To the design office

We rent handling equipment to warehouses, exhibition halls and stand builders. Their people push platform trolleys all day. We want an electric platform cart that follows its operator at a walk and can be steered by hand in tight places. We would take 200 a year.

It must carry 500 kg: mostly crates, now and then one machine on a single foot about 200 mm square near the middle of the deck. Laden, it should keep up 4.5 km/h, and climb and hold on a 6% ramp. Plan for 3 hours' work at an average draw of 350 W, and a recharge within 2 hours from our 24 V, 40 A chargers.

To suit our vans and customers' doors, keep it within 1,050 mm long, 700 mm wide, 1,500 mm high and 100 kg. The load surface may be 400 mm high at most. We need a clear rectangle of 650 x 500 mm for crates, and a lane 400 mm wide over the full length of the deck for long goods.

Hirers are rough. They lean on the controls or drag a cart by them, with 300 N in any direction, and they run into racks and walls at full speed. Loose cables outside get torn off. The carts work indoors, in dusty halls of up to 35 °C.

The cart must stop by itself for a person in its path, within 1 m when laden on a level floor, and have an emergency stop to ISO 13850. One person must be able to push a dead cart aside. Our depots must be able to change a drive, a wheel or the battery with hand tools.

We understand that you have a general workshop with the usual plastics, casting, machining, sheet, tube, welding, coating and electronics suppliers, and the trade catalogues.

**Design reasoning**

**What half a ton on a ramp asks**

I allow 90 kg for the cart, so 590 kg rolls. On 6% the slope pulls 590 x 9.81 x 0.06 = 347 N. Rolling resistance, taken as 2%, adds 116 N. On two driven wheels of 250 mm that makes 463 x 0.125 / 2 = 29 N m each. Holding on the ramp takes 22 N m each.

The other hard case is a person. A push of 300 N at the top of the control housing, about 920 mm above the deck, puts 276 N m into whatever holds them.

**Two driven wheels, two casters**

A single driven and steered wheel would need 58 N m and a steering drive as well. Two driven wheels at the rear steer by their difference in speed, with two free casters in front and nothing else to actuate.

Hub motors would save the gearbox, but a brake in the hub must then give its full torque at the wheel. I choose a right-angle gearmotor, 24 V and 450 W, with 32:1. A 2 N m spring-applied brake on its motor shaft gives 64 N m at the wheel.

- Torque: 1.26 x 32 = 40 N m, or 33 N m at about 82% efficiency, against 29 needed. The peak is 80 N m.
- Speed: 3,400 / 32 = 106 rpm, which is 5.0 km/h.
- Bearings: in reverse the casters swing forward and each rear wheel carries 1.27 kN with the load in the middle, 86 mm from the gearbox's middle. The outer 6005 bearing, 33 mm from that middle, sees 1.27 x 119 / 66 = 2.3 kN, against a static rating near 6.5 kN.

A freewheel lever parts wheel from gears and brake, so that a dead cart rolls.

**A low deck with everything beneath it**

The motors lie lengthwise ahead of their wheels. The battery takes the bay in front of them and the electronics a tray above them. That keeps the load surface 337 mm high.

The frame is S235 tube, 40 x 20 x 2.5, on edge: two rails, three cross tubes and four outriggers. With 500 kg on one foot in the middle, each rail takes 2,450 N over up to 539 mm between the wheels (casters swung forward), or 330 N m. On its section of 2,430 mm³ that is 136 MPa. Laid flat, the tubes would lower the deck by 20 mm, but the rails would reach 209 MPa of their 235, so they stand on edge.

The deck plate is 3 mm S355. Its largest panel is 328 x 394 mm, and an even load stresses it to 0.38 x 0.0093 x 328² / 3² = 42 MPa. A 4 mm plate would add 4 kg. On the 200 mm foot I estimate 9 mm of sag between tubes; the battery strap lies 15.5 mm below.

A 3 mm rim, 40 mm high, is welded round the plate. Six countersunk screws and the two rear buffers' studs hold it, so the only screws through the load face are the post's. The welded frame is true to about 3 mm, so slotted shims fill the 4.5 mm gap at each capped tube. In a knock the front rim bears through them on the ends of the rails.

**One post at the corner**

A post in the middle leaves two lanes of 260 mm. Posts at both front corners, on 80 mm feet, leave 372 mm between them. One corner post leaves 486 mm, so it wins.

It is a 45 x 2.5 tube. The 300 N at the top of the control box gives 274 N m just above the foot, and 274,000 / 3,361 = 81 MPa, or 85 with the twist of a push at the box's far end. Below the deck four tapped bosses stand on an 8 mm plate under the rail. That plate alone would reach about 308 MPa and yield, so two gussets tie it to the rail's side. On the post's axis, where they end, 145 N m on 829 mm³ leaves 174 MPa.

The box is screwed to a flange on the post's level leg. A steel bracket runs on from the leg to carry the far end. Someone leaning there, 200 mm beyond the tube, puts 60 N m on two upright legs of 26 x 5 mm: 53 MPa. A push fore and aft bends them the thin way: 150 N x 88 mm / 108 mm³ = 122 MPa.

**Casters under the rails**

With casters trailing, the front carries 590 x 303 / 477 = 375 kg, or 187 kg a caster. If one lifts on an uneven floor, the other can take nearly all of the 375. Casters with 38 mm wheels are rated for 300, so I take 50 mm wheels and forks rated for 400. The swivels stand 175 mm from the middle and the rails 174, so the load goes almost straight up. An 8 mm carrier takes the casters' screws, and these also clamp a 4 mm bumper plate with its nose bent up.

I fit no rocking axle. It would need a pivot and more height, and frame and tyres must take up the floor instead.

**Stopping for people**

A depth camera on the box follows the operator, and a joystick takes over in tight places. A laser scanner under the front edge looks out over the bumper. Its two self-tested outputs each hold a relay. One relay cuts the contactor and both brakes, the other the motor driver's enable. The emergency stop's two contacts lie in the same two paths, so neither stop needs software.

The brakes give 2 x 64 / 0.125 = 1,024 N, or 1.74 m/s². From 1.39 m/s that is 0.56 m if the tyres grip, plus 0.14 m for a delay of 0.1 s.

**Power and leads**

350 W for 3 hours is 1,050 Wh. A 24 V, 50 Ah lithium battery holds 1,200, but aged to 80% only 960, or 2.7 hours. I take 60 Ah, which holds 1,440. Its 84 cells of 5 Ah, in 12 rows of 7 at 22 mm, fill 264 x 154 x 70 mm of a case of 280 x 200 x 108 mm. Fuses of 80, 50 and 5 A protect drive, charger and controls. Pilot contacts in the charging socket hold the drive off while it charges.

One ten-core harness climbs inside the post and parts at a connector under the deck. The motors' power and signal leads are plugged too. A fan in the box's rear wall blows in air, which carries off the vision computer's 15 W.

**Cut, bent and moulded pieces**

At 200 carts a year, laser-cut sheet and sawn tube need no tools, so nearly all of the chassis is built from them, welded and powder coated. The threads that set the casters and gearmotors in line are tapped in jigs after welding.

The control box and the two brake covers are moulded in PA6-GF30. Each leaves its tool in one direction, and side holes are drilled afterwards. I estimate 81 dollars for a moulded box against 300 printed, still to be confirmed.

**Building it, and working on it in a depot**

The deck cover is fitted to its own chassis before coating, and the two stay a pair. Then come scanner, bumper, drives, wheels and casters, electronics, battery, deck cover, post and box.

A drive hangs on four M8 screws from below and comes off with the deck in place. A wheel is held by one M12 locknut. The fuses lie behind a cover in the side wall.

**Check against the brief**

- 500 kg: stresses are met on a floor that keeps all wheels down. If one caster lifts, the other can take nearly all of the 375 kg, within its 400 kg rating. The rail above it may then bear nearly both rails' bending, up to 2 x 136 = 272 MPa against 235. How much deck and bay relieve it has to be worked out, and the rails made heavier if that is too little. To be tested on real floors, for the frame's sake too.
- Single 200 mm foot: the frame is met at 136 MPa against 235; the plate's stress under the foot has to be worked out, and its sag and any lasting dent are to be tested.
- 4.5 km/h: met, 5.0. 6% ramp: met, 33 N m against 29 to climb and 64 against 22 to hold.
- 3 hours: met, 4.1 hours at 350 W with a new battery and 3.3 with one aged to 80%. Recharge: 60 / 40 = 1.5 hours, plus the tail of the charge, to be tested. The buyer must still tell us whether his chargers suit 7 lithium cells in series, 29.4 V when full.
- Size: met, 937 x 600 x 1,335 mm, with buffers, joystick and hanging spare key.
- Load height: met, 337 mm. Mass: 90.6 kg by estimate, to be weighed; the wider deck, front buffer, second scanner and any heavier rails must share the 9.4 kg left.
- Clear rectangle: met, 761 x 600 mm behind the foot, less the rounded rear corners. Lane: met, 486 mm, narrowing to 401 mm at the rounded corners, with 796 mm of height under the box. Once the box is lowered for stability, 690 - 122 - 337 = 231 mm remains there, and taller crates have about 690 mm behind it.
- 300 N on the controls: strength is met in post, seat and bracket, at about 85, 174 and 122 MPa against 235; the moulded box and the joystick are to be tested. Stability is missed: at the box's top the push makes 300 x 1.255 = 377 N m, while an empty cart resists with 90 x 9.81 x 0.303 = 268 N m to the rear and less elsewhere, so it can tip if its wheels hold. The rear wheels already fill the deck's width, so the cart must be wider, with its casters out toward the corners; they then leave the rails and lengthen their span, so frame and carrier must be worked out again. Within 700 mm the tyres stand at best 0.31 m out and the casters, turned inward, about 0.21 m, which resists 90 x 9.81 x 0.26 = 230 N m at the middle, so the joystick's top must also come below 230 / 300 = 0.77 m, and the box's, 80 mm lower, below 0.69 m.
- Collisions: missed against a flat wall or a rack's upright. The camera stands about 25 mm ahead of the deck, in its middle, and takes the blow. A buffer across the whole front must stand out past it even when squeezed; its depth has to be worked out within the 1,050 mm, and the rear buffers checked, for 590 x 1.39² / 2 = 570 J. Lower obstacles meet rim or bumper, and those under 186 mm the casters.
- Cables: met, none runs outside deck, post and box. The drives' short signal leads lie under the tray, open from below.
- 35 °C: the sink should pass about 0.5 W/K, so 15 W brings it to 65 °C. To be tested, with dust, since the box has open air holes. For motors, driver and battery under the closed deck it isn't shown; their warming has to be worked out from their losses.
- Stop within 1 m: 0.70 m by brake torque, but not shown, since a tall load unloads the rear tyres. With the common centre of mass only 0.5 m up, 215 x 9.81 - 1,024 x 0.5 / 0.477 = 1,036 N is left on them to grip for 1,024 N, so they slide. The distance with sliding tyres has to be worked out, the top speed lowered if it exceeds 1 m, and the result tested. Missed under the joystick: the scanner's stop field then ends at the deck's edge, and nothing watches the rear. A second scanner must watch the rear. Under the joystick only the one facing the way of travel, so that the cart can back away from a wall, must keep a short stop field beyond the buffers, clear of the operator's feet, at a speed that stops within it.
- ISO 13850: two stop paths are provided; conformity is to be tested.
- Pushing a dead cart: about 116 N on the level, to be tested.
- Depot work: drive and wheel are met. The battery can be changed with hand tools, but post and deck cover must come off first. That is the price of a closed deck.
- Cost: no target set; the cart as a whole is not costed.

Two more limits remain. The scanner looks out about 260 mm above the floor and misses lower things, even someone lying there; it must sit lower, with a view clear of bumper and casters. The deck reaches 235 mm beyond the swivels, so heavy loads belong in the middle; the casters' move must also keep a crate at the front edge from tipping the cart.

None of these changes is in the model below yet. I hold back its release for the tipping, the scanners, the front buffer, the sliding tyres and the frame on a lifted caster.

design.py (build123d, millimetres) builds the pieces and their assembly, and ends with product, the parts list, where each made piece names the folder of its shop programs. Its other words: bodies: what moves as one, the first standing still; joins: how the copies of a body hold; joints: a tree, each at 0 in the pose drawn; couples: gears, screws, belts and cables; rolls: how it runs on the floor; cables: drawn only; order: each copy with the way it comes from, and how far; show: about six seconds of the product at work; along: threaded on before the wire is fixed; bends: pressed aside as the other moves; carries: the load of its use; yearly: how many are made in a year; spec: the ratings, loads, sizes and flows of such a product; drives: what moves each axis; tools: tool points with their payload. Part 1 of 4:

FILE: design.py
"""Follow-me electric platform cart, 500 kg. The front is -y, the cart's left is +x."""
from math import cos, radians, sin, sqrt, tan

from build123d import *


SIDES = (1, -1)  # left, right
LOW = (Align.CENTER, Align.CENTER, Align.MIN)
HIGH = (Align.CENTER, Align.CENTER, Align.MAX)
CLEAR = {3: 3.4, 4: 4.5, 5: 5.5, 6: 6.6, 8: 9, 10: 11}  # ISO 273 medium
PITCH = {3: 0.5, 4: 0.7, 5: 0.8, 6: 1, 8: 1.25, 10: 1.5, 12: 1.75}
DRAFT, SHUT_OFF = 1, 3  # of moulded walls, and of the notches in them
LEAN = tan(radians(DRAFT))

# Deck cover
DECK_W, DECK_L, DECK_R = 600, 880, 85
DECK_T, MAT_T = 3, 2
RIM_H, RIM_T, SINK_D = 40, 3, 11.2  # countersinks for ISO 10642 M5
SHIM_T, THIN_SHIM_T, SHIM_H = 2, 0.5, 34
RIM_GAP = 2 * SHIM_T + THIN_SHIM_T  # round the frame, which is welded to within 3; each gap takes the shims that fill it
RIM_SEAM = 0.6  # butt weld at the rear
DECK_CABLE_D = 36
BUFFER_D, BUFFER_L, BUFFER_STUD = 30, 25, 20  # at the rear

# Frame under the deck
TUBE_W, TUBE_H, TUBE_WALL, TUBE_R = 20, 40, 2.5, 4
SQUARE, SQUARE_WALL, SQUARE_R = 20, 2, 3
FRAME_Z = 292
FRAME_MID, FRAME_TOP = FRAME_Z + TUBE_H / 2, FRAME_Z + TUBE_H
DECK_Z = FRAME_TOP + DECK_T
RAIL_X, OUTRIGGER_Y = 174, 188
CROSS_YS = (-414, 0, 300)
CAP_T, VENT_D, GROMMET_D = 8, 4, 20
RAIL_L = DECK_L - 2 * (RIM_T + RIM_GAP + CAP_T)
CROSS_L = 2 * RAIL_X - TUBE_W
OUTRIGGER_X = RAIL_X + TUBE_W / 2
OUTRIGGER_L = DECK_W / 2 - RIM_T - RIM_GAP - CAP_T - OUTRIGGER_X
HEAVY_T, MEDIUM_T, LIGHT_T = 8, 5, 3  # chassis plates

# Post
POST_X, POST_Y, POST_TOP = -226, -361, 1185
POST_D, POST_WALL = 45, 2.5
POST_BEND = 72  # the tightest that the tube bears over a mandrel
POST_END_X, BUSHING = -90, (8.2, 14, 3)  # inside the box; the bushing's hole, plug length and collar
POST_Z = DECK_Z + 2
POST_HOLE = POST_D + 0.4
FOOT, FOOT_T, FOOT_PITCH = 80, 8, 60
FOOT_HOLES = [(i * FOOT_PITCH / 2, j * FOOT_PITCH / 2) for i in SIDES for j in SIDES]
SEAT_W, SEAT_R = 88, 10
BOSS_D, BOSS_SPIGOT, BOSS_SPIGOT_L, BOSS_THREAD = 16, 10, 5, 16
FLANGE_D, FLANGE_T = 86, 5
FLANGE_HOLES = [(i * 32, j * 18) for i in SIDES for j in SIDES]
# The head bracket carries the box's far end: two legs on the flanks of the post, and a web across their ends
ARM_FROM, ARM_WEB, ARM_TO, ARM_SCREWS = -120, 86, 126, (96, 116)  # it starts clear of the flange's weld and screws
ARM_LOW, ARM_HIGH, ARM_TOP = -14, 12, 24  # from the post's axis

# Casters, carrier and bumper
CASTER_X, CASTER_Y, CASTER_H, TRAIL = 175, -205, 186, 31
CASTER_D, CASTER_W, CORE_D, CORE_HUB = 150, 50, 122, 52
CASTER_PLATE = (112, 100, 5)
CASTER_HOLES = [(i * 43, j * 36) for i in SIDES for j in SIDES]
WASHER = (8.4, 16, 1.6)  # ISO 7089 M8
FORK_GAP, FORK_T, FORK_DROP = 58, 4, 15
CASTER_TURN = {1: 2, -1: -2}  # nearly straight, so that the caster screws pass the fork
BUMPER_W, BUMPER_T, BUMPER_REAR, BUMPER_BEND_Y = 496, 4, 70, -180  # lengths from the swivels
BUMPER_ANGLE, BUMPER_R, BUMPER_LIP = 70, 5, 50
BUMPER_NECK, BUMPER_CROWN, BUMPER_TAPER = 466, 270, 45
CARRIER_W, CARRIER_L = 456, 116
CARRIER_Z = CASTER_H + BUMPER_T
CARRIER_TOP = CARRIER_Z + HEAVY_T
CARRIER_FRONT = CASTER_Y - CARRIER_L / 2
CARRIER_WINDOW = (200, 56)
BOLT_HOLES = [(s * CASTER_X + x, y) for s in SIDES for x, y in CASTER_HOLES]
GUSSET_W, GUSSET_H, GUSSET_TIP, GUSSET_Y = 44, 40, 4, 52

# Laser scanner, hung upside down behind the front cross tube; it looks out over the bumper
SCANNER_Y, SCANNER_Z, SCANNER_BASE = -376, 310, (50, 50, 36)
SCANNER_WINDOW, SCANNER_CAP = (42, 38, 24), (46, 13)  # diameters and height
SCANNER_PLATE, SCANNER_EARS = (84, 2 * (SCANNER_Y - CROSS_YS[0]) - TUBE_W), [(i * 32, j * 15) for i in SIDES for j in SIDES]

# Battery bay
WALL_X, WALL_H = 177, FRAME_Z - CARRIER_TOP
BEND_R = 6
CORNER_Y = CARRIER_FRONT + SQUARE / 2
BAY_FRONT, BAY_REAR = CORNER_Y + SQUARE / 2, -16
BAY_L, BAY_Y = BAY_REAR - BAY_FRONT, (BAY_REAR + BAY_FRONT) / 2
BAY_REAR_W, BAY_REAR_H = 330, 47
BAY_FLOOR = CARRIER_TOP + LIGHT_T
FRONT_WALL_W = 2 * (WALL_X + LIGHT_T - SQUARE)
STIFFENER_W, STIFFENER_Y = 50, -213
SKID_L, SKID_X, SKID_SLOT = 112, 160, (42, 8)
SERVICE_Y, SERVICE_Z, SERVICE_SIZE, SERVICE_T = -97, 250, (102, 80), 1.5
SERVICE_SCREWS = (-13, 30)
WINDOW, WINDOW_PITCH = (36, 54), 50  # the fuses are changed through them
FUSE_SCREWS, FUSE_SINK, FUSE_PLATE, FUSE_SPINE = (0, 16), 6.72, (84, 62, 12), (12, 30, 16)  # countersinks for ISO 10642 M3
SOCKET_Y, SOCKET_Z, SOCKET_D, SOCKET_L = -46, 245, 28, 22
SOCKET_POLES = {"plus": (-4, -6, 6), "minus": (-4, 6, 6), "pilot": (7, -2, 2.5), "pilot return": (7, 2, 2.5)}  # place and bore
FRONT_WALL_Y = CORNER_Y - 4
BATTERY, PAD, PAD_W, PAD_R, PAD_SQUEEZE = (280, 200, 108), (276, 170, 8), 22, 10, 2.5  # its strap stays 15 under the deck
BATTERY_Y = FRONT_WALL_Y + BATTERY[1] / 2
CHOCK, CHOCK_X, CHOCK_Z = (60, 41, 15), 100, 215  # two rubber blocks press it on the front wall
BATTERY_Z = BAY_FLOOR + PAD[2] - PAD_SQUEEZE
LEDGE, POLE_X = (30, 34), 40  # its two studs stand upright on a ledge along its rear edge, plus on the right
POLE_Y, POLE_Z = BATTERY_Y + (BATTERY[1] - LEDGE[0]) / 2, BATTERY_Z + BATTERY[2] - LEDGE[1]
STRAP_W, STRAP_T, STRAP_R, STRAP_FOOT, STRAP_X, STRAP_HOLE = 32, 2, 2, 163, 155, 7
STRAP_LEG, STRAP_H = BATTERY[0] / 2 + STRAP_R, BATTERY_Z + BATTERY[2] - BAY_FLOOR  # inner faces
STRAP_HOLES = [(s * STRAP_X, BATTERY_Y) for s in SIDES]
TRAY_CLEAR = (8, 12)  # round the strap's screws, and round the tips of the inner caster screws

# Axle bridge and electronics tray
AXLE_Y, AXLE_Z, TRACK = 303, 125, 516  # the tyres run 5 clear of the motors' flanges
MOTOR_X = 172
BRIDGE_Z, TRAY_Z, TRAY_T = 215, 220, 4
BRIDGE_TOP, TRAY_TOP = BRIDGE_Z + HEAVY_T, TRAY_Z + TRAY_T
BRIDGE_W, BRIDGE_FRONT, BRIDGE_REAR = 414, 218, 412
TONGUE_W, TONGUE_Y, TONGUE_R = 268, 286, 16
TRAY_W, HANGER_Y, HANGER_L = 316, 56, FRAME_Z - TRAY_TOP
BRACKET_Y, BRACKET_H, BRACKET_SIDE, BRACKET_FRONT, BRACKET_R = CROSS_YS[2] - MEDIUM_T / 2, FRAME_Z - BRIDGE_TOP, 80, 62, 5
EAR_T = 3
ISOLATOR_AT, ISOLATOR_EARS, ISOLATOR_SIZE = (-130, 19), [(-11, 30), (7, 30)], (40, 46, 38)
ISOLATOR_KEY_Z, ISOLATOR_STUDS = 244, {"in": 253, "out": 235}
CONTACTOR_AT, CONTACTOR_EARS, CONTACTOR_SIZE, CONTACTOR_STUD_Y, COIL_PLUG_Y = (45, 48), [(0, -29), (0, 29)], (44, 44, 60), 10, -12
RESISTOR_AT, RESISTOR_EARS, RESISTOR_SIZE = (100, 24), [(-21, 0), (21, 0)], (28, 14, 12)
CONVERTER_AT, CONVERTER_EARS, CONVERTER_SIZE, CONVERTER_PLUG = (-82, 250), [(-38, 0), (38, 0)], (62, 56, 24), (-21, 6)
DRIVER_AT, DRIVER_EARS = (56, 238), [(i * 69, j * 28) for i in SIDES for j in SIDES]
DRIVER_SIZE, DRIVER_STUD_Z, DRIVER_PLUG_Y = (126, 80, 48), 250, -14
DRIVER_STUDS = {"minus": 5, "right A": 30, "right B": 46, "left A": 68, "left B": 84, "plus": 108}
STUD_L, LEAD_Z, ENTRY_Z = 12, 275, 266  # the plus lead runs above the leads of the board box
CLIP_H, CLIP_BORE, RAIL_CLIP_YS = 10, 8.2, (-110, -210)
CONNECTOR_Y, CONNECTOR_L = -279, 28
DRIVE_PLUG_X, DRIVE_PLUG_Y, RISER_Y = 104, 45, 77  # each drive's signals are plugged under the tray, and rise through a grommet
BOARD_T, STANDOFF_D, STANDOFF_L, BOARD_HOLE = 1.6, 4.2, 10, 3.2
MOTION_AT, MOTION_SIZE = (-90, 156), (116, 88)
MOTION_HOLES = [(i * 53, j * 39) for i in SIDES for j in SIDES]
MOTION_Z = TRAY_TOP + STANDOFF_L
MOTION_PLUGS = {"harness": (-42, -24), "battery": (-28, -24), "right drive": (-14, -28), "scanner": (0, -28), "pilot": (14, -28), "contactor": (28, -28), "left drive": (42, -28),
                "converter": (8, 35), "driver": (28, 36)}
LEAD_D = {"harness": 8, "battery": 5.4, "right drive": 4.5, "scanner": 4.5, "pilot": 3, "contactor": 4, "left drive": 4.5, "converter": 3, "driver": 4}
TUB, TUB_WALL, LID_T = (136, 106, 52), 2.5, 3  # the sealed box of the motion board
TUB_EARS, LID_HOLES = ([(i * x, j * y) for i in SIDES for j in SIDES] for x, y in ((35, 60), (62.5, 47.5)))
ENTRIES = {-1: (0, 100), 1: (18, 40)}  # middle and width of its cable seals, front and rear
TRAY_TAPS = [(x + u, y + v) for (x, y), ears in ((ISOLATOR_AT, ISOLATOR_EARS), (CONTACTOR_AT, CONTACTOR_EARS), (RESISTOR_AT, RESISTOR_EARS), (CONVERTER_AT, CONVERTER_EARS),
                                                 (DRIVER_AT, DRIVER_EARS), (MOTION_AT, TUB_EARS)) for u, v in ears]

# Gearbox of the gearmotor, about the axle: x to the rear, y up, z across
MOTOR_FACE, MOTOR_RISE, NECK_D, SPIGOT_D, SPIGOT_L = -98, 50, 34, 40, 6
CASE_FRONT, CASE_REAR, CASE_LOW, CASE_TOP, CASE_W, CASE_WALL = -53, 92, -48, BRIDGE_Z - AXLE_Z, 64, 5
SUMP_FRONT, SUMP_T, OIL_PLUG = -61, 4, (-21, -18)
SUMP_BOLTS = [(x, z * 25) for x in (-55, 16, 85) for z in SIDES]
MOUNT_FRONT, MOUNT_REAR, MOUNT_W, MOUNT_T = -85, 108, 68, 10
MOUNT_HOLES = [(x, z * 26) for x in (-70, 100) for z in SIDES]
BRIDGE_HOLES = [(s * MOTOR_X + z, AXLE_Y + x) for s in SIDES for x, z in MOUNT_HOLES]
LEVER_L, LEVER_ANGLE, LEVER_THROW, FREE_SWITCH = 110, 25, 50, (-39, 20, 10)  # the freewheel lever is reached from the rear
# Inside it, a 4-start worm drives a throated wheel of 32 teeth, then 15 teeth drive 60. Gears are drawn at their pitch circles
STARTS, WHEEL_TEETH, PINION_TEETH, GEAR_TEETH = 4, 32, 15, 60
WORM_D, WHEEL_D, PINION_D, GEAR_D, MESH_GAP = 18, 51, 22.5, 90, 0.2
WORM_L, WHEEL_W, GEAR_FROM, GEAR_TO, COUPLING = 30, 14, -26, -12, (12, 25, 24)
PINION_Y = MOTOR_RISE - (WORM_D + WHEEL_D) / 2
PINION_X = sqrt(((PINION_D + GEAR_D) / 2) ** 2 - PINION_Y ** 2)
BEARINGS = {"608": (8, 22, 7, 12.5), "6001": (12, 28, 8, 17.1), "6200": (10, 30, 9, 16.4), "6201": (12, 32, 10, 18.4), "6005": (25, 47, 12, 32)}
SHOULDER, WORM_SHOULDERS, SEAL_D, SEAL_W = CASE_W / 2 - CASE_WALL, (-40, 78), 40, 7
SEAL_Z = SHOULDER + BEARINGS["6005"][2]
CASE_BOSS = SEAL_Z + SEAL_W
INPUT_SEAL_D, INPUT_SEAL_Z = 28, 40  # keeps the oil out of the motor; its back, from the motor's face
CAM_RING, CAM_GROOVE, CAM_RING_Z = (37, 2), 2.8, -3.2  # O-ring on the freewheel lever's cam, in a groove so wide
HUB_KEY = (6, 6, 32, 3.5, 2.8, 72)  # DIN 6885 A: width, height, length, depth in the shaft, depth in the hub, place along the shaft
HUB_BORE, HUB_D, HUB_FROM, HUB_TO, SHAFT_FIT = 20, 32, 54, 91, 0.02
STUD_D, STUD_END, STUD_RELIEF = 12, 114, (9.4, 3)
HUB_WASHER, SUPPORT_WASHER = (13, 35, 5), (HUB_BORE, 28, 2)

# Motor, along z from its flange
MOTOR_D, BELL_D, CAP_D, CAP_WALL, CAP_R = 82, 84, 86, 3, 6
STATOR_BORE = 70  # the tube's wall carries the magnets' flux
CAP_BORE = CAP_D - 2 * CAP_WALL
PILOT_R, BRAKE_R = CAP_BORE / 2 - 0.55, CAP_BORE / 2 - 1.1
FLANGE_END, TUBE_END, BELL_END, BRAKE_Z, BRAKE_END, ENCODER_END, CAP_END = -14, -97, -125, -141, -173, -191, -217
BRUSH_Z, MOTOR_SHAFT, SHAFT_FLATS, BRAKE_SQUARE = -111, 8, 6.5, 15
FLATS_END, BRAKE_HUB_L, BRAKE_HUB_PLAY = -143, 13, 0.2  # the brake's hub lies between the end of the flats and a clip
E_CLIP = (6, 12, 0.7, 5.1)  # DIN 6799: groove, outside, thickness, opening
E_CLIP_Z = FLATS_END - BRAKE_HUB_L - BRAKE_HUB_PLAY - E_CLIP[2]
ENCODER_HUB_R, SET_SCREW_Z, SET_SCREW_L = 7, -180.75, 4  # the encoder's disc is clamped on a flat
BRAKE_HOLES = [(33 * cos(radians(a)), 33 * sin(radians(a))) for a in (30, 150, 270)]
ENCODER_HOLES = [(24 * cos(radians(a)), 24 * sin(radians(a))) for a in (110, 290)]
CAP_SCREWS = [(a, z) for a in (60, 240) for z in (-133, -165)]
CAP_HOLE_D, CAP_HOLE = 20, (90, -187)  # on the inboard side; passes the plug of the leads
MOTOR_LEADS, MOTOR_PLUG = (-105, -115), (15, 18, 22)

# Drive wheel
TYRE_D, TYRE_W, BEAD_D, BEAD_W, RIM_D, SPOKES = 250, 80, 104, 60, 124, 8
TREAD_W, TREAD_DROP, GROOVES = 58, 7, (-22, -8, 8, 22)

# Control box, about the middle of its underside
BOX_Y, BOX_Z = -356, 1133
BOX_W, BOX_L, BOX_R, CHEEK_W, CHEEK_L, CHEEK_R, CHEEK_BLEND = 250, 194, 39, 270, 114, 6, 3.5
BOX_H, RIDGE_Y, SLOPE, BOX_EDGE = 122, 34, 23, 1
BOX_WALL = 4
POST_IN_BOX = (POST_Y - BOX_Y, POST_TOP - BOX_Z)
RIB_T, RIB_H, RIB_Y, RIB_DRAFT = 2, 12, 39, 0.6  # under the panel
PILLAR_D, PILLAR_FLOOR, INSERT = 11, 2.8, (5, 6, 8)
INSERT_FLANGE_D, INSERT_FLANGE_T = 8, 1.1  # wider than the bracket's holes, so that the screws clamp brass on steel
PILLARS = [(x, POST_IN_BOX[0], POST_IN_BOX[1] + ARM_TOP + INSERT_FLANGE_T) for x in ARM_SCREWS]
CAMERA, CAMERA_Z, CAMERA_OUT, CAMERA_SCREWS, CAMERA_USB = (90, 25, 25), 43, 11.5, (-22.5, 22.5), -35
LENSES = [(-33, 4), (-12, 5), (18, 4), (33, 3)]  # place and radius: imager, projector, imager, colour camera
CAMERA_BACK, CAMERA_PLAY, USB_D = -BOX_L / 2 - CAMERA_OUT + CAMERA[2], 0.8, 13
KEY_EYE, RING_R, RING_WIRE = (-6, 20), 15, 1.2
PANEL_X, REAR_ROW, MIDDLE_ROW, FRONT_ROW = 60, 67, 38, 113  # the last two down the slope from the ridge
BUTTON_D, GAUGE_D, STICK_D, PANEL_PLAY = 22, 52, 32, 0.3  # 22.3 holes to IEC 60947-5-1
NOTCH_D, NOTCH_Y = 3.2, 11.4  # their key notches
STICK_HOLES = [(s * x, y) for s in SIDES for x, y in ((13, 16), (16, -13))]  # it fits one way only
BUTTON_DEPTH, GAUGE_DEPTH, STICK_PIVOT, STICK_TOP = 36, 30, -8, 80
FLOOR_T, FLOOR_R, FLOOR_GAP, TAB_W, TAB_H, TAB_X, TAB_SCREW_Z = 1.5, 1.5, 0.5, 20, 27, 65, 19
TAB_PLAY = 0.05  # the tabs are set to the walls by hand
APRON_W, APRON_Y, SHELF_Z = 100, BOX_WALL - BOX_L / 2 + 1, CAMERA_Z - CAMERA[1] / 2 - FLOOR_R  # the floor's wide tab, which carries the camera
COMPUTER_AT, COMPUTER_SIZE = (-50, 10), (100, 80)
COMPUTER_HOLES = [(i * 43, j * 29) for i in SIDES for j in SIDES]
PANEL_AT, PANEL_SIZE = (62, 1), (96, 88)
PANEL_HOLES = [(i * 43, j * 39) for i in SIDES for j in SIDES]
PANEL_PLUGS = {"harness": (-36, -6), "computer": (-36, 18), "key": (-26, -36), "selector": (0, -36), "stop": (-26, 36), "gauge": (-14, 36), "trigger": (-2, 36), "sounder": (9, 36),
               "joystick": (22, 36), "fan": (-12, 26)}
FLOOR_STANDOFFS = [(x + u, y + v) for (x, y), holes in ((COMPUTER_AT, COMPUTER_HOLES), (PANEL_AT, PANEL_HOLES)) for u, v in holes]
# In the rear wall: a fan blows in along the fins of the computer's sink, the air leaves high up on the other side, and the sounder faces out
FAN, FAN_T, FAN_BORE, FAN_HUB, FAN_BLADES, FAN_AT = 60, 25, 58, 28, 7, (COMPUTER_AT[0], 36)
FAN_HOLES = [(i * 25, j * 25) for i in SIDES for j in SIDES]
VENT_HOLE, INLETS, INLET_R = 10, 12, 24
OUTLETS, OUTLET_PITCH, OUTLET_AT = (5, 3), 15, (40, 84)
SOUNDER_AT, SOUNDER_H = (34, 42), 10
# Floor tabs: place on the wall's inner face, and the way out
TABS = [(x, j * (BOX_L / 2 - BOX_WALL), 90 * j) for j, row in ((-1, (TAB_X, -TAB_X)), (1, (TAB_X, 0))) for x in row] + [(CHEEK_W / 2 - BOX_WALL, 6, 0)]


# ---- Sketches and features that several pieces share

def strip(points, thickness, radius):
    """Section of bent sheet round its middle line."""
    with BuildSketch() as section:
        with BuildLine():
            FilletPolyline(*points, radius=radius + thickness / 2)
        trace(line_width=thickness)
    return section.sketch


def turned(points):
    """A round body about z from its half section (radius, z)."""
    with BuildPart() as body:
        with BuildSketch(Plane.XZ):
            Polygon(*points, align=None)
        revolve(axis=Axis.Z)
    return body.part


def drilled(d, depth, core, core_depth):
    """Room of a blind hole that runs down from z = 0: its thread or reamed length, then the drill's end."""
    return turned([(0, 0), (d / 2, 0), (d / 2, -depth), (core / 2, -depth), (core / 2, -core_depth), (0, -core_depth - core / 2 * tan(radians(20)))])


def tap_drill(d):
    return round(d - PITCH[d] + 0.01, 1)


def tap_drill_depth(d, depth):
    return depth + 2.5 * PITCH[d]


def tapped(d, depth):
    return drilled(d, depth, tap_drill(d), tap_drill_depth(d, depth))


def box_tube(width, height, wall, radius, length):
    with BuildPart() as tube:
        with BuildSketch():
            RectangleRounded(width, height, radius)
            RectangleRounded(width - 2 * wall, height - 2 * wall, radius - wall, mode=Mode.SUBTRACT)
        extrude(amount=length / 2, both=True)
    return tube.part


def chamfered_bore(d, low, high, edge=0.5):
    """Room of a through bore along z, with a lead-in at each mouth."""
    r = d / 2
    return turned([(0, low), (r + edge, low), (r, low + edge), (r, high - edge), (r + edge, high), (0, high)])


def keyed_bore(d, key):
    with BuildSketch() as bore:
        Circle(d / 2)
        Rectangle(d / 2 + key[4], key[0], align=(Align.MIN, Align.CENTER))
    return bore.sketch


def key_seat(d, key):
    """Where a key lies in a shaft along z: on the floor of its keyway, toward +x."""
    return Plane((d / 2 - key[3], 0, key[5]), x_dir=(0, 0, 1), z_dir=(1, 0, 0))


def case_plan(front, rear, width, y):
    """A level outline of the gearbox."""
    with BuildSketch(Plane((0, y, 0), x_dir=(1, 0, 0), z_dir=(0, 1, 0))) as plan:
        with Locations(((front + rear) / 2, 0)):
            RectangleRounded(rear - front, width, 6)
    return plan.sketch


def bumper_base():
    with BuildSketch() as base:
        with BuildLine():
            Polyline((0, BUMPER_REAR), (BUMPER_W / 2, BUMPER_REAR), (BUMPER_W / 2, BUMPER_BEND_Y + BUMPER_TAPER))
            TangentArc((BUMPER_W / 2, BUMPER_BEND_Y + BUMPER_TAPER), (BUMPER_NECK / 2, BUMPER_BEND_Y), tangent=(0, -1))
            Line((BUMPER_NECK / 2, BUMPER_BEND_Y), (0, BUMPER_BEND_Y))
            mirror(about=Plane.YZ)
        make_face()
        fillet(base.vertices().group_by(Axis.Y)[-1].filter_by(lambda v: abs(v.X) > 1), 5)
        with Locations(*BOLT_HOLES):
            Circle(CLEAR[8] / 2, mode=Mode.SUBTRACT)
    return base.sketch


def bumper_lip():
    """The nose, from the end of its bend toward -y."""
    with BuildSketch() as lip:
        with BuildLine():
            Line((0, -BUMPER_LIP), (BUMPER_CROWN / 2, -BUMPER_LIP))
            TangentArc((BUMPER_CROWN / 2, -BUMPER_LIP), (BUMPER_NECK / 2, 0), tangent=(1, 0))
            Line((BUMPER_NECK / 2, 0), (0, 0))
            mirror(about=Plane.YZ)
        make_face()
    return lip.sketch


def tray_holes():
    """In the floor of the battery tray; the front pair is open to its edge."""
    x, y = CASTER_HOLES[0]
    with BuildSketch() as holes:
        with Locations(*[(u, v - BAY_Y) for u, v in STRAP_HOLES]):
            Circle(TRAY_CLEAR[0] / 2)
        with Locations(*[(s * (CASTER_X - x), CASTER_Y - BAY_Y) for s in SIDES]):
            with Locations((0, y)):
                Circle(TRAY_CLEAR[1] / 2)
            SlotCenterPoint((0, -y - TRAY_CLEAR[1]), (0, -y), TRAY_CLEAR[1])
    return holes.sketch


def box_plan(inset):
    """The body and its two cheeks, at the underside."""
    blend = CHEEK_BLEND + inset / 2
    with BuildSketch() as plan:
        RectangleRounded(BOX_W - 2 * inset + 2 * blend, BOX_L - 2 * inset + 2 * blend, BOX_R - inset + blend)
        RectangleRounded(CHEEK_W - 2 * inset + 2 * blend, CHEEK_L - 2 * inset + 2 * blend, CHEEK_R - inset / 2 + blend)
        offset(amount=-blend)
    return plan.sketch


def box_side(drop):
    """The box from the side, with its panel lowered by drop."""
    ridge, run = RIDGE_Y + drop * tan(radians(SLOPE / 2)), BOX_L / 2 + RIDGE_Y + 10
    with BuildSketch() as side:
        Polygon((ridge - run, 0), (BOX_L / 2 + 5, 0), (BOX_L / 2 + 5, BOX_H - drop), (ridge, BOX_H - drop),
                (ridge - run, BOX_H - drop - run * tan(radians(SLOPE))), align=None)
    return side.sketch


def box_body(inset):
    with BuildPart() as body:
        extrude(box_plan(inset), amount=BOX_H, taper=DRAFT)
        extrude(Plane.YZ * box_side(inset), amount=CHEEK_W, both=True, mode=Mode.INTERSECT)
        panel = body.faces().filter_by(lambda f: f.normal_at().Z > 0.5)
        fillet([e for f in panel for e in f.edges() if not all(g.distance_to(e.center()) < 0.001 for g in panel)], BOX_EDGE)
    return body.part


def box_room():
    """The inside, with a rib under the ridge and two ribbed pillars whose inserts stand on the head bracket."""
    (_, y, foot), rise, (_, seat, seat_l), lean = PILLARS[0], BOX_H - PILLARS[0][2], INSERT, tan(radians(RIB_DRAFT))
    with BuildPart() as cores:
        with Locations(*PILLARS):
            add(turned([(0, 0), (seat / 2, 0), (seat / 2, seat_l), (seat / 2 - (rise - seat_l) * lean, rise), (0, rise)]))
        extrude(Plane.YZ * box_side(PILLAR_FLOOR), amount=CHEEK_W, both=True, mode=Mode.INTERSECT)
    with BuildPart() as room:
        add(box_body(BOX_WALL))
        for at, size in [((0, RIB_Y, BOX_H - BOX_WALL - RIB_H), (CHEEK_W, RIB_T)), ((ARM_TO, y, foot + 3), (2 * (ARM_TO - ARM_SCREWS[0]), RIB_T)),
                         *[((x, y, foot + RIB_H), (RIB_T, POST_D)) for x in ARM_SCREWS]]:
            with BuildSketch(Plane(at)):
                Rectangle(*size)
            extrude(amount=rise, taper=-RIB_DRAFT, mode=Mode.SUBTRACT)
        with Locations(*PILLARS):
            Cone(PILLAR_D / 2, PILLAR_D / 2 + rise * lean, rise, align=LOW, mode=Mode.SUBTRACT)
        add(cores.part)
    return room.part


def box_notches():
    """Open below: the camera rises into one, and the right cheek drops over the post."""
    notches = []
    for wall, (x, z), width, height in ((Plane.XZ.offset(BOX_L / 2), (0, CAMERA_Z), CAMERA[0] + 2 * CAMERA_PLAY, CAMERA[1] + 2 * CAMERA_PLAY),
                                        (Plane.YZ.offset(-CHEEK_W / 2), POST_IN_BOX, POST_D + 2, POST_D + 2)):
        with BuildPart() as notch:
            with BuildSketch(wall):
                with Locations((x, z)):
                    SlotOverall(width, height) if width > height else Circle(width / 2)
                    Trapezoid(width + 2 * z * tan(radians(SHUT_OFF)), z, 90 - SHUT_OFF, align=(Align.CENTER, Align.MAX))
            extrude(amount=2 * BOX_WALL, both=True)
        notches.append(notch.part)
    return notches


def floor_base():
    """The flat of the box floor, relieved where its tabs bend up."""
    setback = FLOOR_T + FLOOR_R
    with BuildSketch() as base:
        add(box_plan(BOX_WALL + FLOOR_GAP))
        for (x, y, way), width, play in [(tab, TAB_W, TAB_PLAY) for tab in TABS] + [((0, APRON_Y, -90), APRON_W, 0)]:
            with Locations(Location((x, y), way)):
                Rectangle(2 * (setback + play + 1), width + 2 * FLOOR_T, mode=Mode.SUBTRACT)
                with Locations((-setback - play, 0)):
                    Rectangle(2, width, align=(Align.MAX, Align.CENTER))
    return base.sketch


def on_top(x):
    return Pos(x, REAR_ROW, BOX_H)


def on_slope(x, down):
    return Pos(x, RIDGE_Y, BOX_H) * Rot(SLOPE, 0, 0) * Pos(0, -down, 0)


def facing(at, way, x_dir=None):
    return Plane(at, x_dir=x_dir, z_dir=way).location


def radial(angle, z, radius):
    return Rot(0, 0, angle) * facing((radius, 0, z), (1, 0, 0), (0, 0, 1))


def on_wall(x, y, way, z=TAB_SCREW_Z):
    """On the outer face of the box, above a place at the foot of its inner face."""
    return Location((x, y), way) * Rot(0, -DRAFT, 0) * facing((BOX_WALL, 0, z), (1, 0, 0), (0, 0, 1))


def on_rear(x, z):
    return on_wall(x, BOX_L / 2 - BOX_WALL, 90, z) * Rot(0, 0, 90)


RIM_SINKS = ([facing((s * RAIL_X, -DECK_L / 2, 0), (0, -1, 0), (1, 0, 0)) for s in SIDES]
             + [facing((s * DECK_W / 2, e * OUTRIGGER_Y, 0), (s, 0, 0), (0, s, 0)) for s in SIDES for e in (-1, 1)])
FUSE_SINKS = [facing((-WALL_X, SERVICE_Y - BAY_Y, SERVICE_Z - CARRIER_TOP + z), (-1, 0, 0)) for z in FUSE_SCREWS]
BUFFER_HOLES = [facing((s * RAIL_X, DECK_L / 2, 0), (0, 1, 0), (-1, 0, 0)) for s in SIDES]
PANEL_PLACES = {"stop": on_top(-PANEL_X), "joystick": on_top(PANEL_X), "gauge": on_slope(-PANEL_X, MIDDLE_ROW), "trigger": on_slope(PANEL_X, MIDDLE_ROW),
                "key": on_slope(-PANEL_X, FRONT_ROW), "selector": on_slope(PANEL_X, FRONT_ROW)}
PANEL_BORES = {"stop": BUTTON_D, "joystick": STICK_D, "gauge": GAUGE_D, "trigger": BUTTON_D, "key": BUTTON_D, "selector": BUTTON_D}
FLANGE_SEAT = facing((BOX_WALL - CHEEK_W / 2 + POST_IN_BOX[1] * LEAN, *POST_IN_BOX), (1, 0, -LEAN), (0, 1, 0))
FLANGE_SCREWS = [FLANGE_SEAT * facing((x, y, -BOX_WALL), (0, 0, -1)) for x, y in FLANGE_HOLES]
FAN_PLACE, SOUNDER_PLACE = on_rear(*FAN_AT), on_rear(*SOUNDER_AT)
FAN_SCREWS = [FAN_PLACE * Pos(x, y) for x, y in FAN_HOLES]
VENT_PLACES = ([FAN_PLACE * place for place in PolarLocations(INLET_R, INLETS).local_locations]
               + [on_rear(*OUTLET_AT) * place for place in GridLocations(OUTLET_PITCH, OUTLET_PITCH, *OUTLETS).local_locations])
BUTTONS = [name for name, d in PANEL_BORES.items() if d == BUTTON_D]


# ---- Chassis weldment

def make_rail():
    with BuildPart() as rail:
        add(box_tube(TUBE_W, TUBE_H, TUBE_WALL, TUBE_R, RAIL_L))
        with Locations(*[(0, 0, s * POST_Y) for s in SIDES]):  # for the harness, at both ends so that it fits either way
            Cylinder(GROMMET_D / 2, TUBE_W, rotation=(0, 90, 0), mode=Mode.SUBTRACT)
    return rail.part


def make_cross_tube():
    with BuildPart() as tube:
        add(box_tube(TUBE_W, TUBE_H, TUBE_WALL, TUBE_R, CROSS_L))
        Cylinder(VENT_D / 2, TUBE_W, rotation=(0, 90, 0), mode=Mode.SUBTRACT)
    return tube.part


def make_outrigger():
    with BuildPart() as tube:
        add(box_tube(TUBE_W, TUBE_H, TUBE_WALL, TUBE_R, OUTRIGGER_L))
    return tube.part


def tapped_cap(d):
    with BuildPart() as cap:
        with BuildSketch():
            RectangleRounded(TUBE_W, TUBE_H, TUBE_R)
            Circle(d / 2, mode=Mode.SUBTRACT)
        extrude(amount=CAP_T)
    return cap.part


def make_tube_cap():
    return tapped_cap(5)  # M5


def make_buffer_cap():
    return tapped_cap(8)  # M8


def make_hanger():
    with BuildPart() as tube:
        add(box_tube(TUBE_W, TUBE_H, TUBE_WALL, TUBE_R, HANGER_L))
        with Locations((0, 0, 0)):
            Cylinder(VENT_D / 2, TUBE_W, rotation=(0, 90, 0), align=LOW, mode=Mode.SUBTRACT)
    return tube.part


def make_corner_post():
    with BuildPart() as tube:
        add(box_tube(SQUARE, SQUARE, SQUARE_WALL, SQUARE_R, WALL_H))
        Cylinder(VENT_D / 2, SQUARE, rotation=(-90, 0, 0), align=LOW, mode=Mode.SUBTRACT)
    return tube.part


def make_skid():
    with BuildPart() as tube:
        add(box_tube(SQUARE, SQUARE, SQUARE_WALL, SQUARE_R, SKID_L))
        with BuildSketch(Plane.XZ):
            SlotOverall(*SKID_SLOT, rotation=90)
        extrude(amount=-SQUARE, mode=Mode.SUBTRACT)
    return tube.part


def make_post_plate():
    with BuildPart() as plate:
        with BuildSketch():
            with Locations((-SEAT_W / 2, 0)):
                RectangleRounded(SEAT_W / 2 - POST_X - RAIL_X + TUBE_W / 4, SEAT_W, SEAT_R, align=(Align.MIN, Align.CENTER))
            with Locations(*FOOT_HOLES, (0, 0)):  # the bosses' spigots, and a drain
                Circle(BOSS_SPIGOT / 2 + 0.15, mode=Mode.SUBTRACT)
        extrude(amount=HEAVY_T)
    return plate.part


def make_post_boss():
    with BuildPart() as boss:
        Cylinder(BOSS_D / 2, TUBE_H, align=LOW)
        Cylinder(BOSS_SPIGOT / 2, BOSS_SPIGOT_L, align=HIGH)
        chamfer(boss.edges().group_by(Axis.Z)[0] + boss.edges().group_by(Axis.Z)[-1], 0.5)
        with Locations((0, 0, TUBE_H)):
            add(tapped(8, BOSS_THREAD), mode=Mode.SUBTRACT)
    return boss.part


def make_scanner_plate():
    with BuildPart() as plate:
        with BuildSketch():
            RectangleRounded(*SCANNER_PLATE, 3)
            with Locations(*SCANNER_EARS):
                Circle(4 / 2, mode=Mode.SUBTRACT)  # M4
        extrude(amount=MEDIUM_T)
    return plate.part


def make_caster_carrier():
    with BuildPart() as plate:
        with BuildSketch():
            RectangleRounded(CARRIER_W, CARRIER_L, 4)
            RectangleRounded(*CARRIER_WINDOW, 12, mode=Mode.SUBTRACT)
            with Locations(*BOLT_HOLES):
                Circle(8 / 2, mode=Mode.SUBTRACT)  # M8
            with Locations(*[(x, y - CASTER_Y) for x, y in STRAP_HOLES]):
                Circle(6 / 2, mode=Mode.SUBTRACT)  # M6
        extrude(amount=HEAVY_T)
    return plate.part


def make_gusset():
    with BuildPart() as gusset:
        with BuildSketch():
            Polygon((0, 0), (GUSSET_W, 0), (GUSSET_W, GUSSET_TIP), (GUSSET_TIP, GUSSET_H), (0, GUSSET_H), align=None)
        extrude(amount=MEDIUM_T)
    return gusset.part


def make_wall_stiffener():
    with BuildPart() as plate:
        with BuildSketch():
            Rectangle(STIFFENER_W, WALL_H, align=(Align.CENTER, Align.MIN))
        extrude(amount=MEDIUM_T)
    return plate.part


def make_front_wall():
    with BuildPart() as wall:
        with BuildSketch():
            Rectangle(FRONT_WALL_W, WALL_H, align=(Align.CENTER, Align.MIN))
        extrude(amount=LIGHT_T)
    return wall.part


def make_battery_tray():
    mid, root = WALL_X - LIGHT_T / 2, BAY_L / 2 - LIGHT_T - BEND_R
    with BuildPart() as tray:
        with BuildSketch(Plane.XZ.offset(BAY_L / 2)):
            add(strip([(-mid, WALL_H), (-mid, LIGHT_T / 2), (mid, LIGHT_T / 2), (mid, WALL_H)], LIGHT_T, BEND_R))
        extrude(amount=-(BAY_L / 2 + root))
        with BuildSketch(Plane.YZ):
            add(strip([(root - 1, LIGHT_T / 2), (BAY_L / 2 - LIGHT_T / 2, LIGHT_T / 2), (BAY_L / 2 - LIGHT_T / 2, BAY_REAR_H)], LIGHT_T, BEND_R))
        extrude(amount=BAY_REAR_W / 2, both=True)
        with BuildSketch(Plane.YZ.offset(-WALL_X)):
            with Locations((SERVICE_Y - BAY_Y, SERVICE_Z - CARRIER_TOP)):
                with GridLocations(WINDOW_PITCH, 0, 2, 1):
                    RectangleRounded(*WINDOW, 8)
                with Locations(*[(0, z) for z in SERVICE_SCREWS]):
                    Circle(3 / 2)  # M3
        extrude(amount=LIGHT_T, mode=Mode.SUBTRACT)
        with Locations(*FUSE_SINKS):
            CounterSinkHole(CLEAR[3] / 2, FUSE_SINK / 2, depth=LIGHT_T, counter_sink_angle=90)
        with BuildSketch(Plane.YZ.offset(WALL_X)):
            with Locations((SOCKET_Y - BAY_Y, SOCKET_Z - CARRIER_TOP)):
                Circle((SOCKET_D + PANEL_PLAY) / 2)
        extrude(amount=-LIGHT_T, mode=Mode.SUBTRACT)
        with BuildSketch():
            add(tray_holes())
        extrude(amount=LIGHT_T, mode=Mode.SUBTRACT)
    return tray.part


def make_electronics_tray():
    with BuildPart() as tray:
        with BuildSketch():
            with Locations((0, BAY_REAR)):
                Rectangle(TRAY_W, BRIDGE_FRONT - BAY_REAR, align=(Align.CENTER, Align.MIN))
                RectangleRounded(TONGUE_W - 1, TONGUE_Y - BAY_REAR - 0.5, TONGUE_R, align=(Align.CENTER, Align.MIN))
            with Locations((0, HANGER_Y)):
                RectangleRounded(2 * RAIL_X + TUBE_W + 8, TUBE_H + 10, 4)
            with Locations(*TRAY_TAPS):
                Circle(4 / 2, mode=Mode.SUBTRACT)  # M4
            with Locations(*[(s * DRIVE_PLUG_X, RISER_Y) for s in SIDES]):
                Circle(GROMMET_D / 2, mode=Mode.SUBTRACT)
        extrude(amount=TRAY_T)
    return tray.part


def make_axle_bridge():
    with BuildPart() as bridge:
        with BuildSketch():
            with Locations((0, BRIDGE_FRONT - AXLE_Y)):
                RectangleRounded(BRIDGE_W, BRIDGE_REAR - BRIDGE_FRONT, 6, align=(Align.CENTER, Align.MIN))
                RectangleRounded(TONGUE_W, 2 * (TONGUE_Y - BRIDGE_FRONT), TONGUE_R, mode=Mode.SUBTRACT)
            with Locations(*[(x, y - AXLE_Y) for x, y in BRIDGE_HOLES]):
                Circle(8 / 2, mode=Mode.SUBTRACT)  # M8
        extrude(amount=HEAVY_T)
    return bridge.part


def make_motor_bracket():
    with BuildPart() as bracket:
        with BuildSketch(Plane.XZ):
            add(strip([(BRACKET_SIDE, MEDIUM_T / 2), (MEDIUM_T / 2, MEDIUM_T / 2), (MEDIUM_T / 2, BRACKET_FRONT)], MEDIUM_T, BRACKET_R))
        extrude(amount=BRACKET_H / 2, both=True)
    return bracket.part


# ---- Screwed to the chassis

def make_bumper():
    hinge = Axis((0, BUMPER_BEND_Y, BUMPER_T + BUMPER_R), (-1, 0, 0))
    with BuildPart() as bumper:
        extrude(bumper_base(), amount=BUMPER_T, dir=(0, 0, 1))
        with BuildSketch(Plane.XZ.offset(-BUMPER_BEND_Y)):
            Rectangle(BUMPER_NECK, BUMPER_T, align=(Align.CENTER, Align.MIN))
        revolve(axis=hinge, revolution_arc=BUMPER_ANGLE)
        nose = Plane(Pos(hinge.position) * Rot(-BUMPER_ANGLE, 0, 0) * Pos(0, 0, -BUMPER_T - BUMPER_R))
        extrude(nose * bumper_lip(), amount=BUMPER_T, dir=nose.z_dir)
    return bumper.part


def make_service_cover():
    with BuildPart() as cover:
        with BuildSketch():
            RectangleRounded(*SERVICE_SIZE, 3)
            with Locations(*[(0, z) for z in SERVICE_SCREWS]):
                Circle(CLEAR[3] / 2 + 0.3, mode=Mode.SUBTRACT)
        extrude(amount=SERVICE_T)
    return cover.part


def make_battery_strap():
    leg, low, high = STRAP_LEG + STRAP_T / 2, STRAP_T / 2, STRAP_H + STRAP_T / 2
    with BuildPart() as strap:
        with BuildSketch(Plane.XZ):
            add(strip([(-STRAP_FOOT, low), (-leg, low), (-leg, high), (leg, high), (leg, low), (STRAP_FOOT, low)], STRAP_T, STRAP_R))
        extrude(amount=STRAP_W / 2, both=True)
        with Locations(*[(s * STRAP_X, 0, 0) for s in SIDES]):
            Cylinder(STRAP_HOLE / 2, STRAP_T, align=LOW, mode=Mode.SUBTRACT)
    return strap.part


def make_battery_pad():
    with BuildPart() as pad:
        with BuildSketch():
            RectangleRounded(PAD[0], PAD[1], PAD_R)
            RectangleRounded(PAD[0] - 2 * PAD_W, PAD[1] - 2 * PAD_W, PAD_R, mode=Mode.SUBTRACT)
        extrude(amount=PAD[2])
    return pad.part


def bare_board(size, holes):
    with BuildPart() as board:
        with BuildSketch():
            Rectangle(*size)
            with Locations(*holes):
                Circle(BOARD_HOLE / 2, mode=Mode.SUBTRACT)
        extrude(amount=BOARD_T)
    return board.part


def make_motion_board():
    return bare_board(MOTION_SIZE, MOTION_HOLES)


def make_panel_board():
    return bare_board(PANEL_SIZE, PANEL_HOLES)


# ---- Deck cover and post

def make_deck_plate():
    with BuildPart() as plate:
        with BuildSketch():
            RectangleRounded(DECK_W, DECK_L, DECK_R)
            with Locations((POST_X, POST_Y)):
                Circle(DECK_CABLE_D / 2, mode=Mode.SUBTRACT)
                with Locations(*FOOT_HOLES):
                    Circle(CLEAR[10] / 2, mode=Mode.SUBTRACT)
        extrude(amount=DECK_T)
    return plate.part


def make_deck_rim():
    with BuildPart() as rim:
        with BuildSketch():
            RectangleRounded(DECK_W, DECK_L, DECK_R)
            RectangleRounded(DECK_W - 2 * RIM_T, DECK_L - 2 * RIM_T, DECK_R - RIM_T, mode=Mode.SUBTRACT)
            with Locations((0, DECK_L / 2)):
                Rectangle(RIM_SEAM, 4 * RIM_T, mode=Mode.SUBTRACT)
        extrude(amount=RIM_H / 2, both=True)
        with Locations(*RIM_SINKS):
            CounterSinkHole(CLEAR[5] / 2, SINK_D / 2, depth=RIM_T, counter_sink_angle=90)
        with Locations(*BUFFER_HOLES):
            Hole(CLEAR[8] / 2, depth=RIM_T)
    return rim.part


def slotted_shim(thickness):
    """Slips in from below, round a screw that is already started."""
    with BuildPart() as shim:
        with BuildSketch():
            with Locations((0, -TUBE_H / 2)):
                RectangleRounded(TUBE_W, SHIM_H, 2, align=(Align.CENTER, Align.MIN))
            SlotCenterPoint((0, TUBE_H / 2), (0, 0), CLEAR[8], mode=Mode.SUBTRACT)
        extrude(amount=thickness)
    return shim.part


def make_rim_shim():
    return slotted_shim(SHIM_T)


def make_thin_rim_shim():
    return slotted_shim(THIN_SHIM_T)


def make_deck_mat():
    with BuildPart() as mat:
        with BuildSketch():
            RectangleRounded(DECK_W, DECK_L, DECK_R)
            with Locations((POST_X, POST_Y)):
                RectangleRounded(FOOT + 1, FOOT + 1, 3, mode=Mode.SUBTRACT)
        extrude(amount=MAT_T)
    return mat.part


def make_post():
    with BuildPart() as post:
        with BuildLine():
            FilletPolyline((0, 0, 0), (0, 0, POST_TOP - POST_Z), (POST_END_X - POST_X, 0, POST_TOP - POST_Z), radius=POST_BEND)
        with BuildSketch():
            Circle(POST_D / 2)
            Circle(POST_D / 2 - POST_WALL, mode=Mode.SUBTRACT)
        sweep()
    return post.part


def make_post_foot():
    with BuildPart() as foot:
        with BuildSketch():
            RectangleRounded(FOOT, FOOT, 3)
            Circle(POST_HOLE / 2, mode=Mode.SUBTRACT)
            with Locations(*FOOT_HOLES):
                Circle(CLEAR[8] / 2, mode=Mode.SUBTRACT)
        extrude(amount=FOOT_T)
    return foot.part


def make_head_flange():
    with BuildPart() as flange:
        with BuildSketch():
            Circle(FLANGE_D / 2)
            Circle(POST_HOLE / 2, mode=Mode.SUBTRACT)
            with Locations(*FLANGE_HOLES):
                Circle(5 / 2, mode=Mode.SUBTRACT)  # M5
        extrude(amount=FLANGE_T)
    return flange.part


def make_head_bracket():
    """About the post's level leg."""
    leg, web = (POST_D + MEDIUM_T) / 2, ARM_TOP - MEDIUM_T / 2
    with BuildPart() as bracket:
        with BuildSketch(Plane.YZ.offset(ARM_FROM)):
            add(strip([(-leg, ARM_LOW), (-leg, web), (leg, web), (leg, ARM_LOW)], MEDIUM_T, BRACKET_R))
        extrude(amount=ARM_TO - ARM_FROM)
        with Locations((ARM_FROM, 0, ARM_HIGH)):
            Box(ARM_WEB - ARM_FROM, 2 * POST_D, ARM_TOP, align=(Align.MIN, Align.CENTER, Align.MIN), mode=Mode.SUBTRACT)
        with Locations(*[(x, 0, ARM_TOP) for x in ARM_SCREWS]):
            Hole(CLEAR[6] / 2, depth=MEDIUM_T)
    return bracket.part


# ---- Control box

def box_moulding():
    with BuildPart() as box:
        add(box_body(0))
        add([box_room(), *box_notches()], mode=Mode.SUBTRACT)
    return box.part


def box_holes():
    """Place and diameter of what is drilled after moulding."""
    return ([(PANEL_PLACES[name] * Pos(0, NOTCH_Y), NOTCH_D) for name in BUTTONS] + [(PANEL_PLACES["joystick"] * Pos(x, y), CLEAR[3]) for x, y in STICK_HOLES]
            + [(place, PANEL_BORES[name] + PANEL_PLAY) for name, place in PANEL_PLACES.items()] + [(place, CLEAR[5]) for place in FLANGE_SCREWS]
            + [(on_wall(*tab), CLEAR[3] + 0.6) for tab in TABS] + [(place, VENT_HOLE) for place in VENT_PLACES] + [(place, CLEAR[4]) for place in FAN_SCREWS]
            + [(SOUNDER_PLACE, BUTTON_D + PANEL_PLAY)])


def make_control_box():
    with BuildPart() as box:
        add(box_moulding())
        for place, d in box_holes():
            with Locations(place):
                Cylinder(d / 2, 2 * BOX_WALL + 1, mode=Mode.SUBTRACT)
    return box.part

def make_box_floor():
    mid, setback = FLOOR_T / 2, FLOOR_T + FLOOR_R
    wall = -TAB_PLAY - mid
    with BuildPart() as tab:
        with BuildSketch(Plane.XZ):
            add(strip([(wall - setback, mid), (wall - mid * LEAN, mid), (wall - TAB_H * LEAN, TAB_H)], FLOOR_T, FLOOR_R))
        extrude(amount=TAB_W / 2, both=True)
        with Locations(on_wall(0, 0, 0)):
            Cylinder(STANDOFF_D / 2, 2 * BOX_WALL, align=HIGH, mode=Mode.SUBTRACT)  # for a clinch nut
    with BuildPart() as floor:
        extrude(floor_base(), amount=FLOOR_T, dir=(0, 0, 1))
        with Locations(*[Location((x, y), way) for x, y, way in TABS]):
            add(tab.part)
        with BuildSketch(Plane.YZ):
            add(strip([(APRON_Y + mid + setback, mid), (APRON_Y + mid, mid), (APRON_Y + mid, SHELF_Z - mid), (CAMERA_BACK + mid, SHELF_Z - mid),
                       (CAMERA_BACK + mid, CAMERA_Z + CAMERA[1] / 2)], FLOOR_T, FLOOR_R))
        extrude(amount=APRON_W / 2, both=True)
        with BuildSketch(Plane.XZ.offset(-CAMERA_BACK)):
            with Locations(*[(x, CAMERA_Z) for x in CAMERA_SCREWS]):
                Circle(CLEAR[3] / 2)
            with Locations((CAMERA_USB, CAMERA_Z)):
                Circle(USB_D / 2)
        extrude(amount=-FLOOR_T, mode=Mode.SUBTRACT)
        with Locations(*FLOOR_STANDOFFS):
            Cylinder(STANDOFF_D / 2, FLOOR_T, align=LOW, mode=Mode.SUBTRACT)
    return floor.part


# ---- Brake cover

def cap_body(inset):
    with BuildPart() as body:
        with BuildSketch(Plane.XY.offset(BELL_END)):
            Circle(CAP_D / 2 - inset)
        extrude(amount=CAP_END + inset - BELL_END, taper=DRAFT)
        fillet(body.edges().group_by(Axis.Z)[0], CAP_R - inset)
    return body.part


def on_cap(angle, z):
    return radial(angle, z, CAP_D / 2 - (BELL_END - z) * LEAN)


def cap_holes():
    return [(on_cap(*place), CLEAR[3] + 0.4) for place in CAP_SCREWS] + [(on_cap(*CAP_HOLE), CAP_HOLE_D)]


def make_brake_cover():
    with BuildPart() as cover:
        add(cap_body(0))
        add(cap_body(CAP_WALL), mode=Mode.SUBTRACT)
        for place, d in cap_holes():
            with Locations(place):
                Cylinder(d / 2, 4 * CAP_WALL, mode=Mode.SUBTRACT)
    return cover.part


# ---- Bought: gearmotor, brake and encoder

def make_gear_case():
    """The same for both sides."""
    (_, big, _, _), (_, small, small_w, _), (_, worm_seat, worm_w, _) = (BEARINGS[name] for name in ("6005", "6001", "6201"))
    front, rear = (x - MOTOR_FACE for x in WORM_SHOULDERS)
    nose, neck, up = facing((MOTOR_FACE, MOTOR_RISE, 0), (1, 0, 0)), CASE_FRONT - MOTOR_FACE, (0, 1, 0)
    with BuildPart() as case:
        extrude(case_plan(CASE_FRONT, CASE_REAR, CASE_W, CASE_LOW), amount=CASE_TOP - CASE_LOW, dir=up)
        extrude(case_plan(SUMP_FRONT, CASE_REAR, CASE_W, CASE_LOW), amount=SUMP_T, dir=up)
        extrude(case_plan(MOUNT_FRONT, MOUNT_REAR, MOUNT_W, CASE_TOP - MOUNT_T), amount=MOUNT_T, dir=up)
        with Locations(nose):
            add(turned([(0, 0), (BELL_D / 2, 0), (BELL_D / 2, 10), (NECK_D / 2, 14), (NECK_D / 2, neck), (0, neck)]))
        with Locations((CASE_FRONT, CASE_TOP)):  # web over the neck
            Box(neck - 10, CASE_TOP - MOTOR_RISE, 8, align=(Align.MAX, Align.MAX, Align.CENTER))
        Cylinder(big / 2 + 6.5, 2 * CASE_BOSS)
        with Locations((PINION_X, PINION_Y)):
            Cylinder(small / 2 + 5, 2 * (SHOULDER + small_w + 3))
            Cylinder(small / 2, 2 * (SHOULDER + small_w), mode=Mode.SUBTRACT)
            Cylinder(small / 2 - 3, 2 * (SHOULDER + small_w + 1), mode=Mode.SUBTRACT)
        with BuildSketch():
            Polygon((CASE_FRONT + 6, CASE_LOW), (CASE_REAR - 8, CASE_LOW), (CASE_REAR - 8, 30), (WORM_SHOULDERS[1], 30), (WORM_SHOULDERS[1], CASE_TOP - 14),
                    (WORM_SHOULDERS[0], CASE_TOP - 14), (WORM_SHOULDERS[0], 30), (CASE_FRONT + 6, 30), align=None)
        extrude(amount=SHOULDER, both=True, mode=Mode.SUBTRACT)
        Cylinder(big / 2, 2 * SEAL_Z, mode=Mode.SUBTRACT)
        add(chamfered_bore(SEAL_D, -CASE_BOSS, CASE_BOSS, 1), mode=Mode.SUBTRACT)
        with Locations(nose):
            add(turned([(0, 0), (SPIGOT_D / 2, 0), (SPIGOT_D / 2, SPIGOT_L), (13.5, SPIGOT_L), (13.5, INPUT_SEAL_Z), (INPUT_SEAL_D / 2, INPUT_SEAL_Z), (INPUT_SEAL_D / 2, front - worm_w),
                        (worm_seat / 2, front - worm_w), (worm_seat / 2, rear + worm_w), (13.5, rear + worm_w), (13.5, rear + worm_w + 1), (0, rear + worm_w + 1)]), mode=Mode.SUBTRACT)
        with Locations(*[facing((x, CASE_TOP, z), up) for x, z in MOUNT_HOLES]):
            Hole(CLEAR[8] / 2, depth=MOUNT_T)
    return case.part


def make_gear_case_lid():
    """With the heads of its bolts."""
    with BuildPart() as lid:
        extrude(case_plan(SUMP_FRONT, CASE_REAR, CASE_W, CASE_LOW), amount=SUMP_T, dir=(0, -1, 0))
        with BuildSketch(Plane.XZ.offset(SUMP_T - CASE_LOW)):
            with Locations(*SUMP_BOLTS):
                RegularPolygon(4, 6, major_radius=False)
        extrude(amount=4)
    return lid.part


def make_oil_plug():
    return turned([(0, 0), (4.5, 0), (4.5, 2), (3.5, 3), (0, 3)])


def make_worm():
    """Along z from the motor's face; a bearing at each end takes its thrust."""
    bore, _, width, _ = BEARINGS["6201"]
    (front, rear), mesh, start, r = (x - MOTOR_FACE for x in WORM_SHOULDERS), PINION_X - MOTOR_FACE, COUPLING[2], WORM_D / 2 - MESH_GAP
    return turned([(0, start), (bore / 2, start), (bore / 2, front), (7.5, front), (7.5, mesh - WORM_L / 2), (r, mesh - WORM_L / 2), (r, mesh + WORM_L / 2), (7.5, mesh + WORM_L / 2),
                   (7.5, rear), (bore / 2, rear), (bore / 2, rear + width), (0, rear + width)])


def make_worm_wheel():
    with BuildPart() as wheel:
        add(ring(16, WHEEL_D + 4, WHEEL_W))
        with Locations((0, 0, WHEEL_W / 2)):  # the throat
            Torus((WHEEL_D + WORM_D) / 2, WORM_D / 2 + MESH_GAP, mode=Mode.SUBTRACT)
    return wheel.part


def make_pinion_shaft():
    bore, _, width, _ = BEARINGS["6001"]
    r, end = PINION_D / 2 - MESH_GAP, SHOULDER + width
    return turned([(0, -end), (bore / 2, -end), (bore / 2, -SHOULDER), (8, -SHOULDER), (8, GEAR_FROM), (r, GEAR_FROM), (r, GEAR_TO), (8, GEAR_TO), (8, SHOULDER),
                   (bore / 2, SHOULDER), (bore / 2, end), (0, end)])


def make_output_gear():
    """The freewheel lever draws its dogs out of the shaft's; they aren't drawn"""
    bore, r = BEARINGS["6005"][0] / 2, GEAR_D / 2 - MESH_GAP
    return turned([(bore, -SHOULDER), (bore + 3, -SHOULDER), (bore + 3, GEAR_FROM), (r, GEAR_FROM), (r, GEAR_TO), (bore, GEAR_TO)])


def make_output_shaft():
    journal, hub, stud, step = BEARINGS["6005"][0] / 2, (HUB_BORE - SHAFT_FIT) / 2, STUD_D / 2, HUB_FROM - SUPPORT_WASHER[2]
    neck, neck_end = STUD_RELIEF[0] / 2, HUB_TO - 1 + STUD_RELIEF[1]
    with BuildPart() as shaft:
        add(turned([(0, -SEAL_Z), (journal, -SEAL_Z), (journal, GEAR_TO), (journal + 3, GEAR_TO), (journal + 3, SHOULDER), (journal, SHOULDER), (journal, step), (hub, step),
                    (hub, HUB_TO - 1.5), (hub - 0.5, HUB_TO - 1), (neck, HUB_TO - 1), (neck, neck_end), (stud, neck_end), (stud, STUD_END - 1.2), (stud - 1.2, STUD_END), (0, STUD_END)]))
        with BuildSketch(key_seat(HUB_BORE, HUB_KEY)):
            SlotOverall(HUB_KEY[2], HUB_KEY[0])
        extrude(amount=HUB_KEY[1], mode=Mode.SUBTRACT)
    return shaft.part


def make_freewheel_lever():
    """Its cam turns in the inboard boss; z = 0 is the boss's face."""
    with BuildPart() as lever:
        add(turned([(0, 1 - SEAL_W), (SEAL_D / 2 - 0.05, 1 - SEAL_W), (SEAL_D / 2 - 0.05, 0.05), (SEAL_D / 2 + 3, 0.05), (SEAL_D / 2 + 3, 7), (0, 7)]))
        with Locations((0, 0, CAM_RING_Z - CAM_GROOVE / 2)):
            add(ring(CAM_RING[0], SEAL_D, CAM_GROOVE), mode=Mode.SUBTRACT)
        with BuildSketch(Plane.XY.offset(2)):
            SlotCenterPoint((LEVER_L / 2, 0), (0, 0), 14)
        extrude(amount=5)
        with Locations((LEVER_L, 0, 7)):
            add(turned([(0, 0), (6, 0), (9, 18), (7, 23), (0, 24)]))
    return lever.part
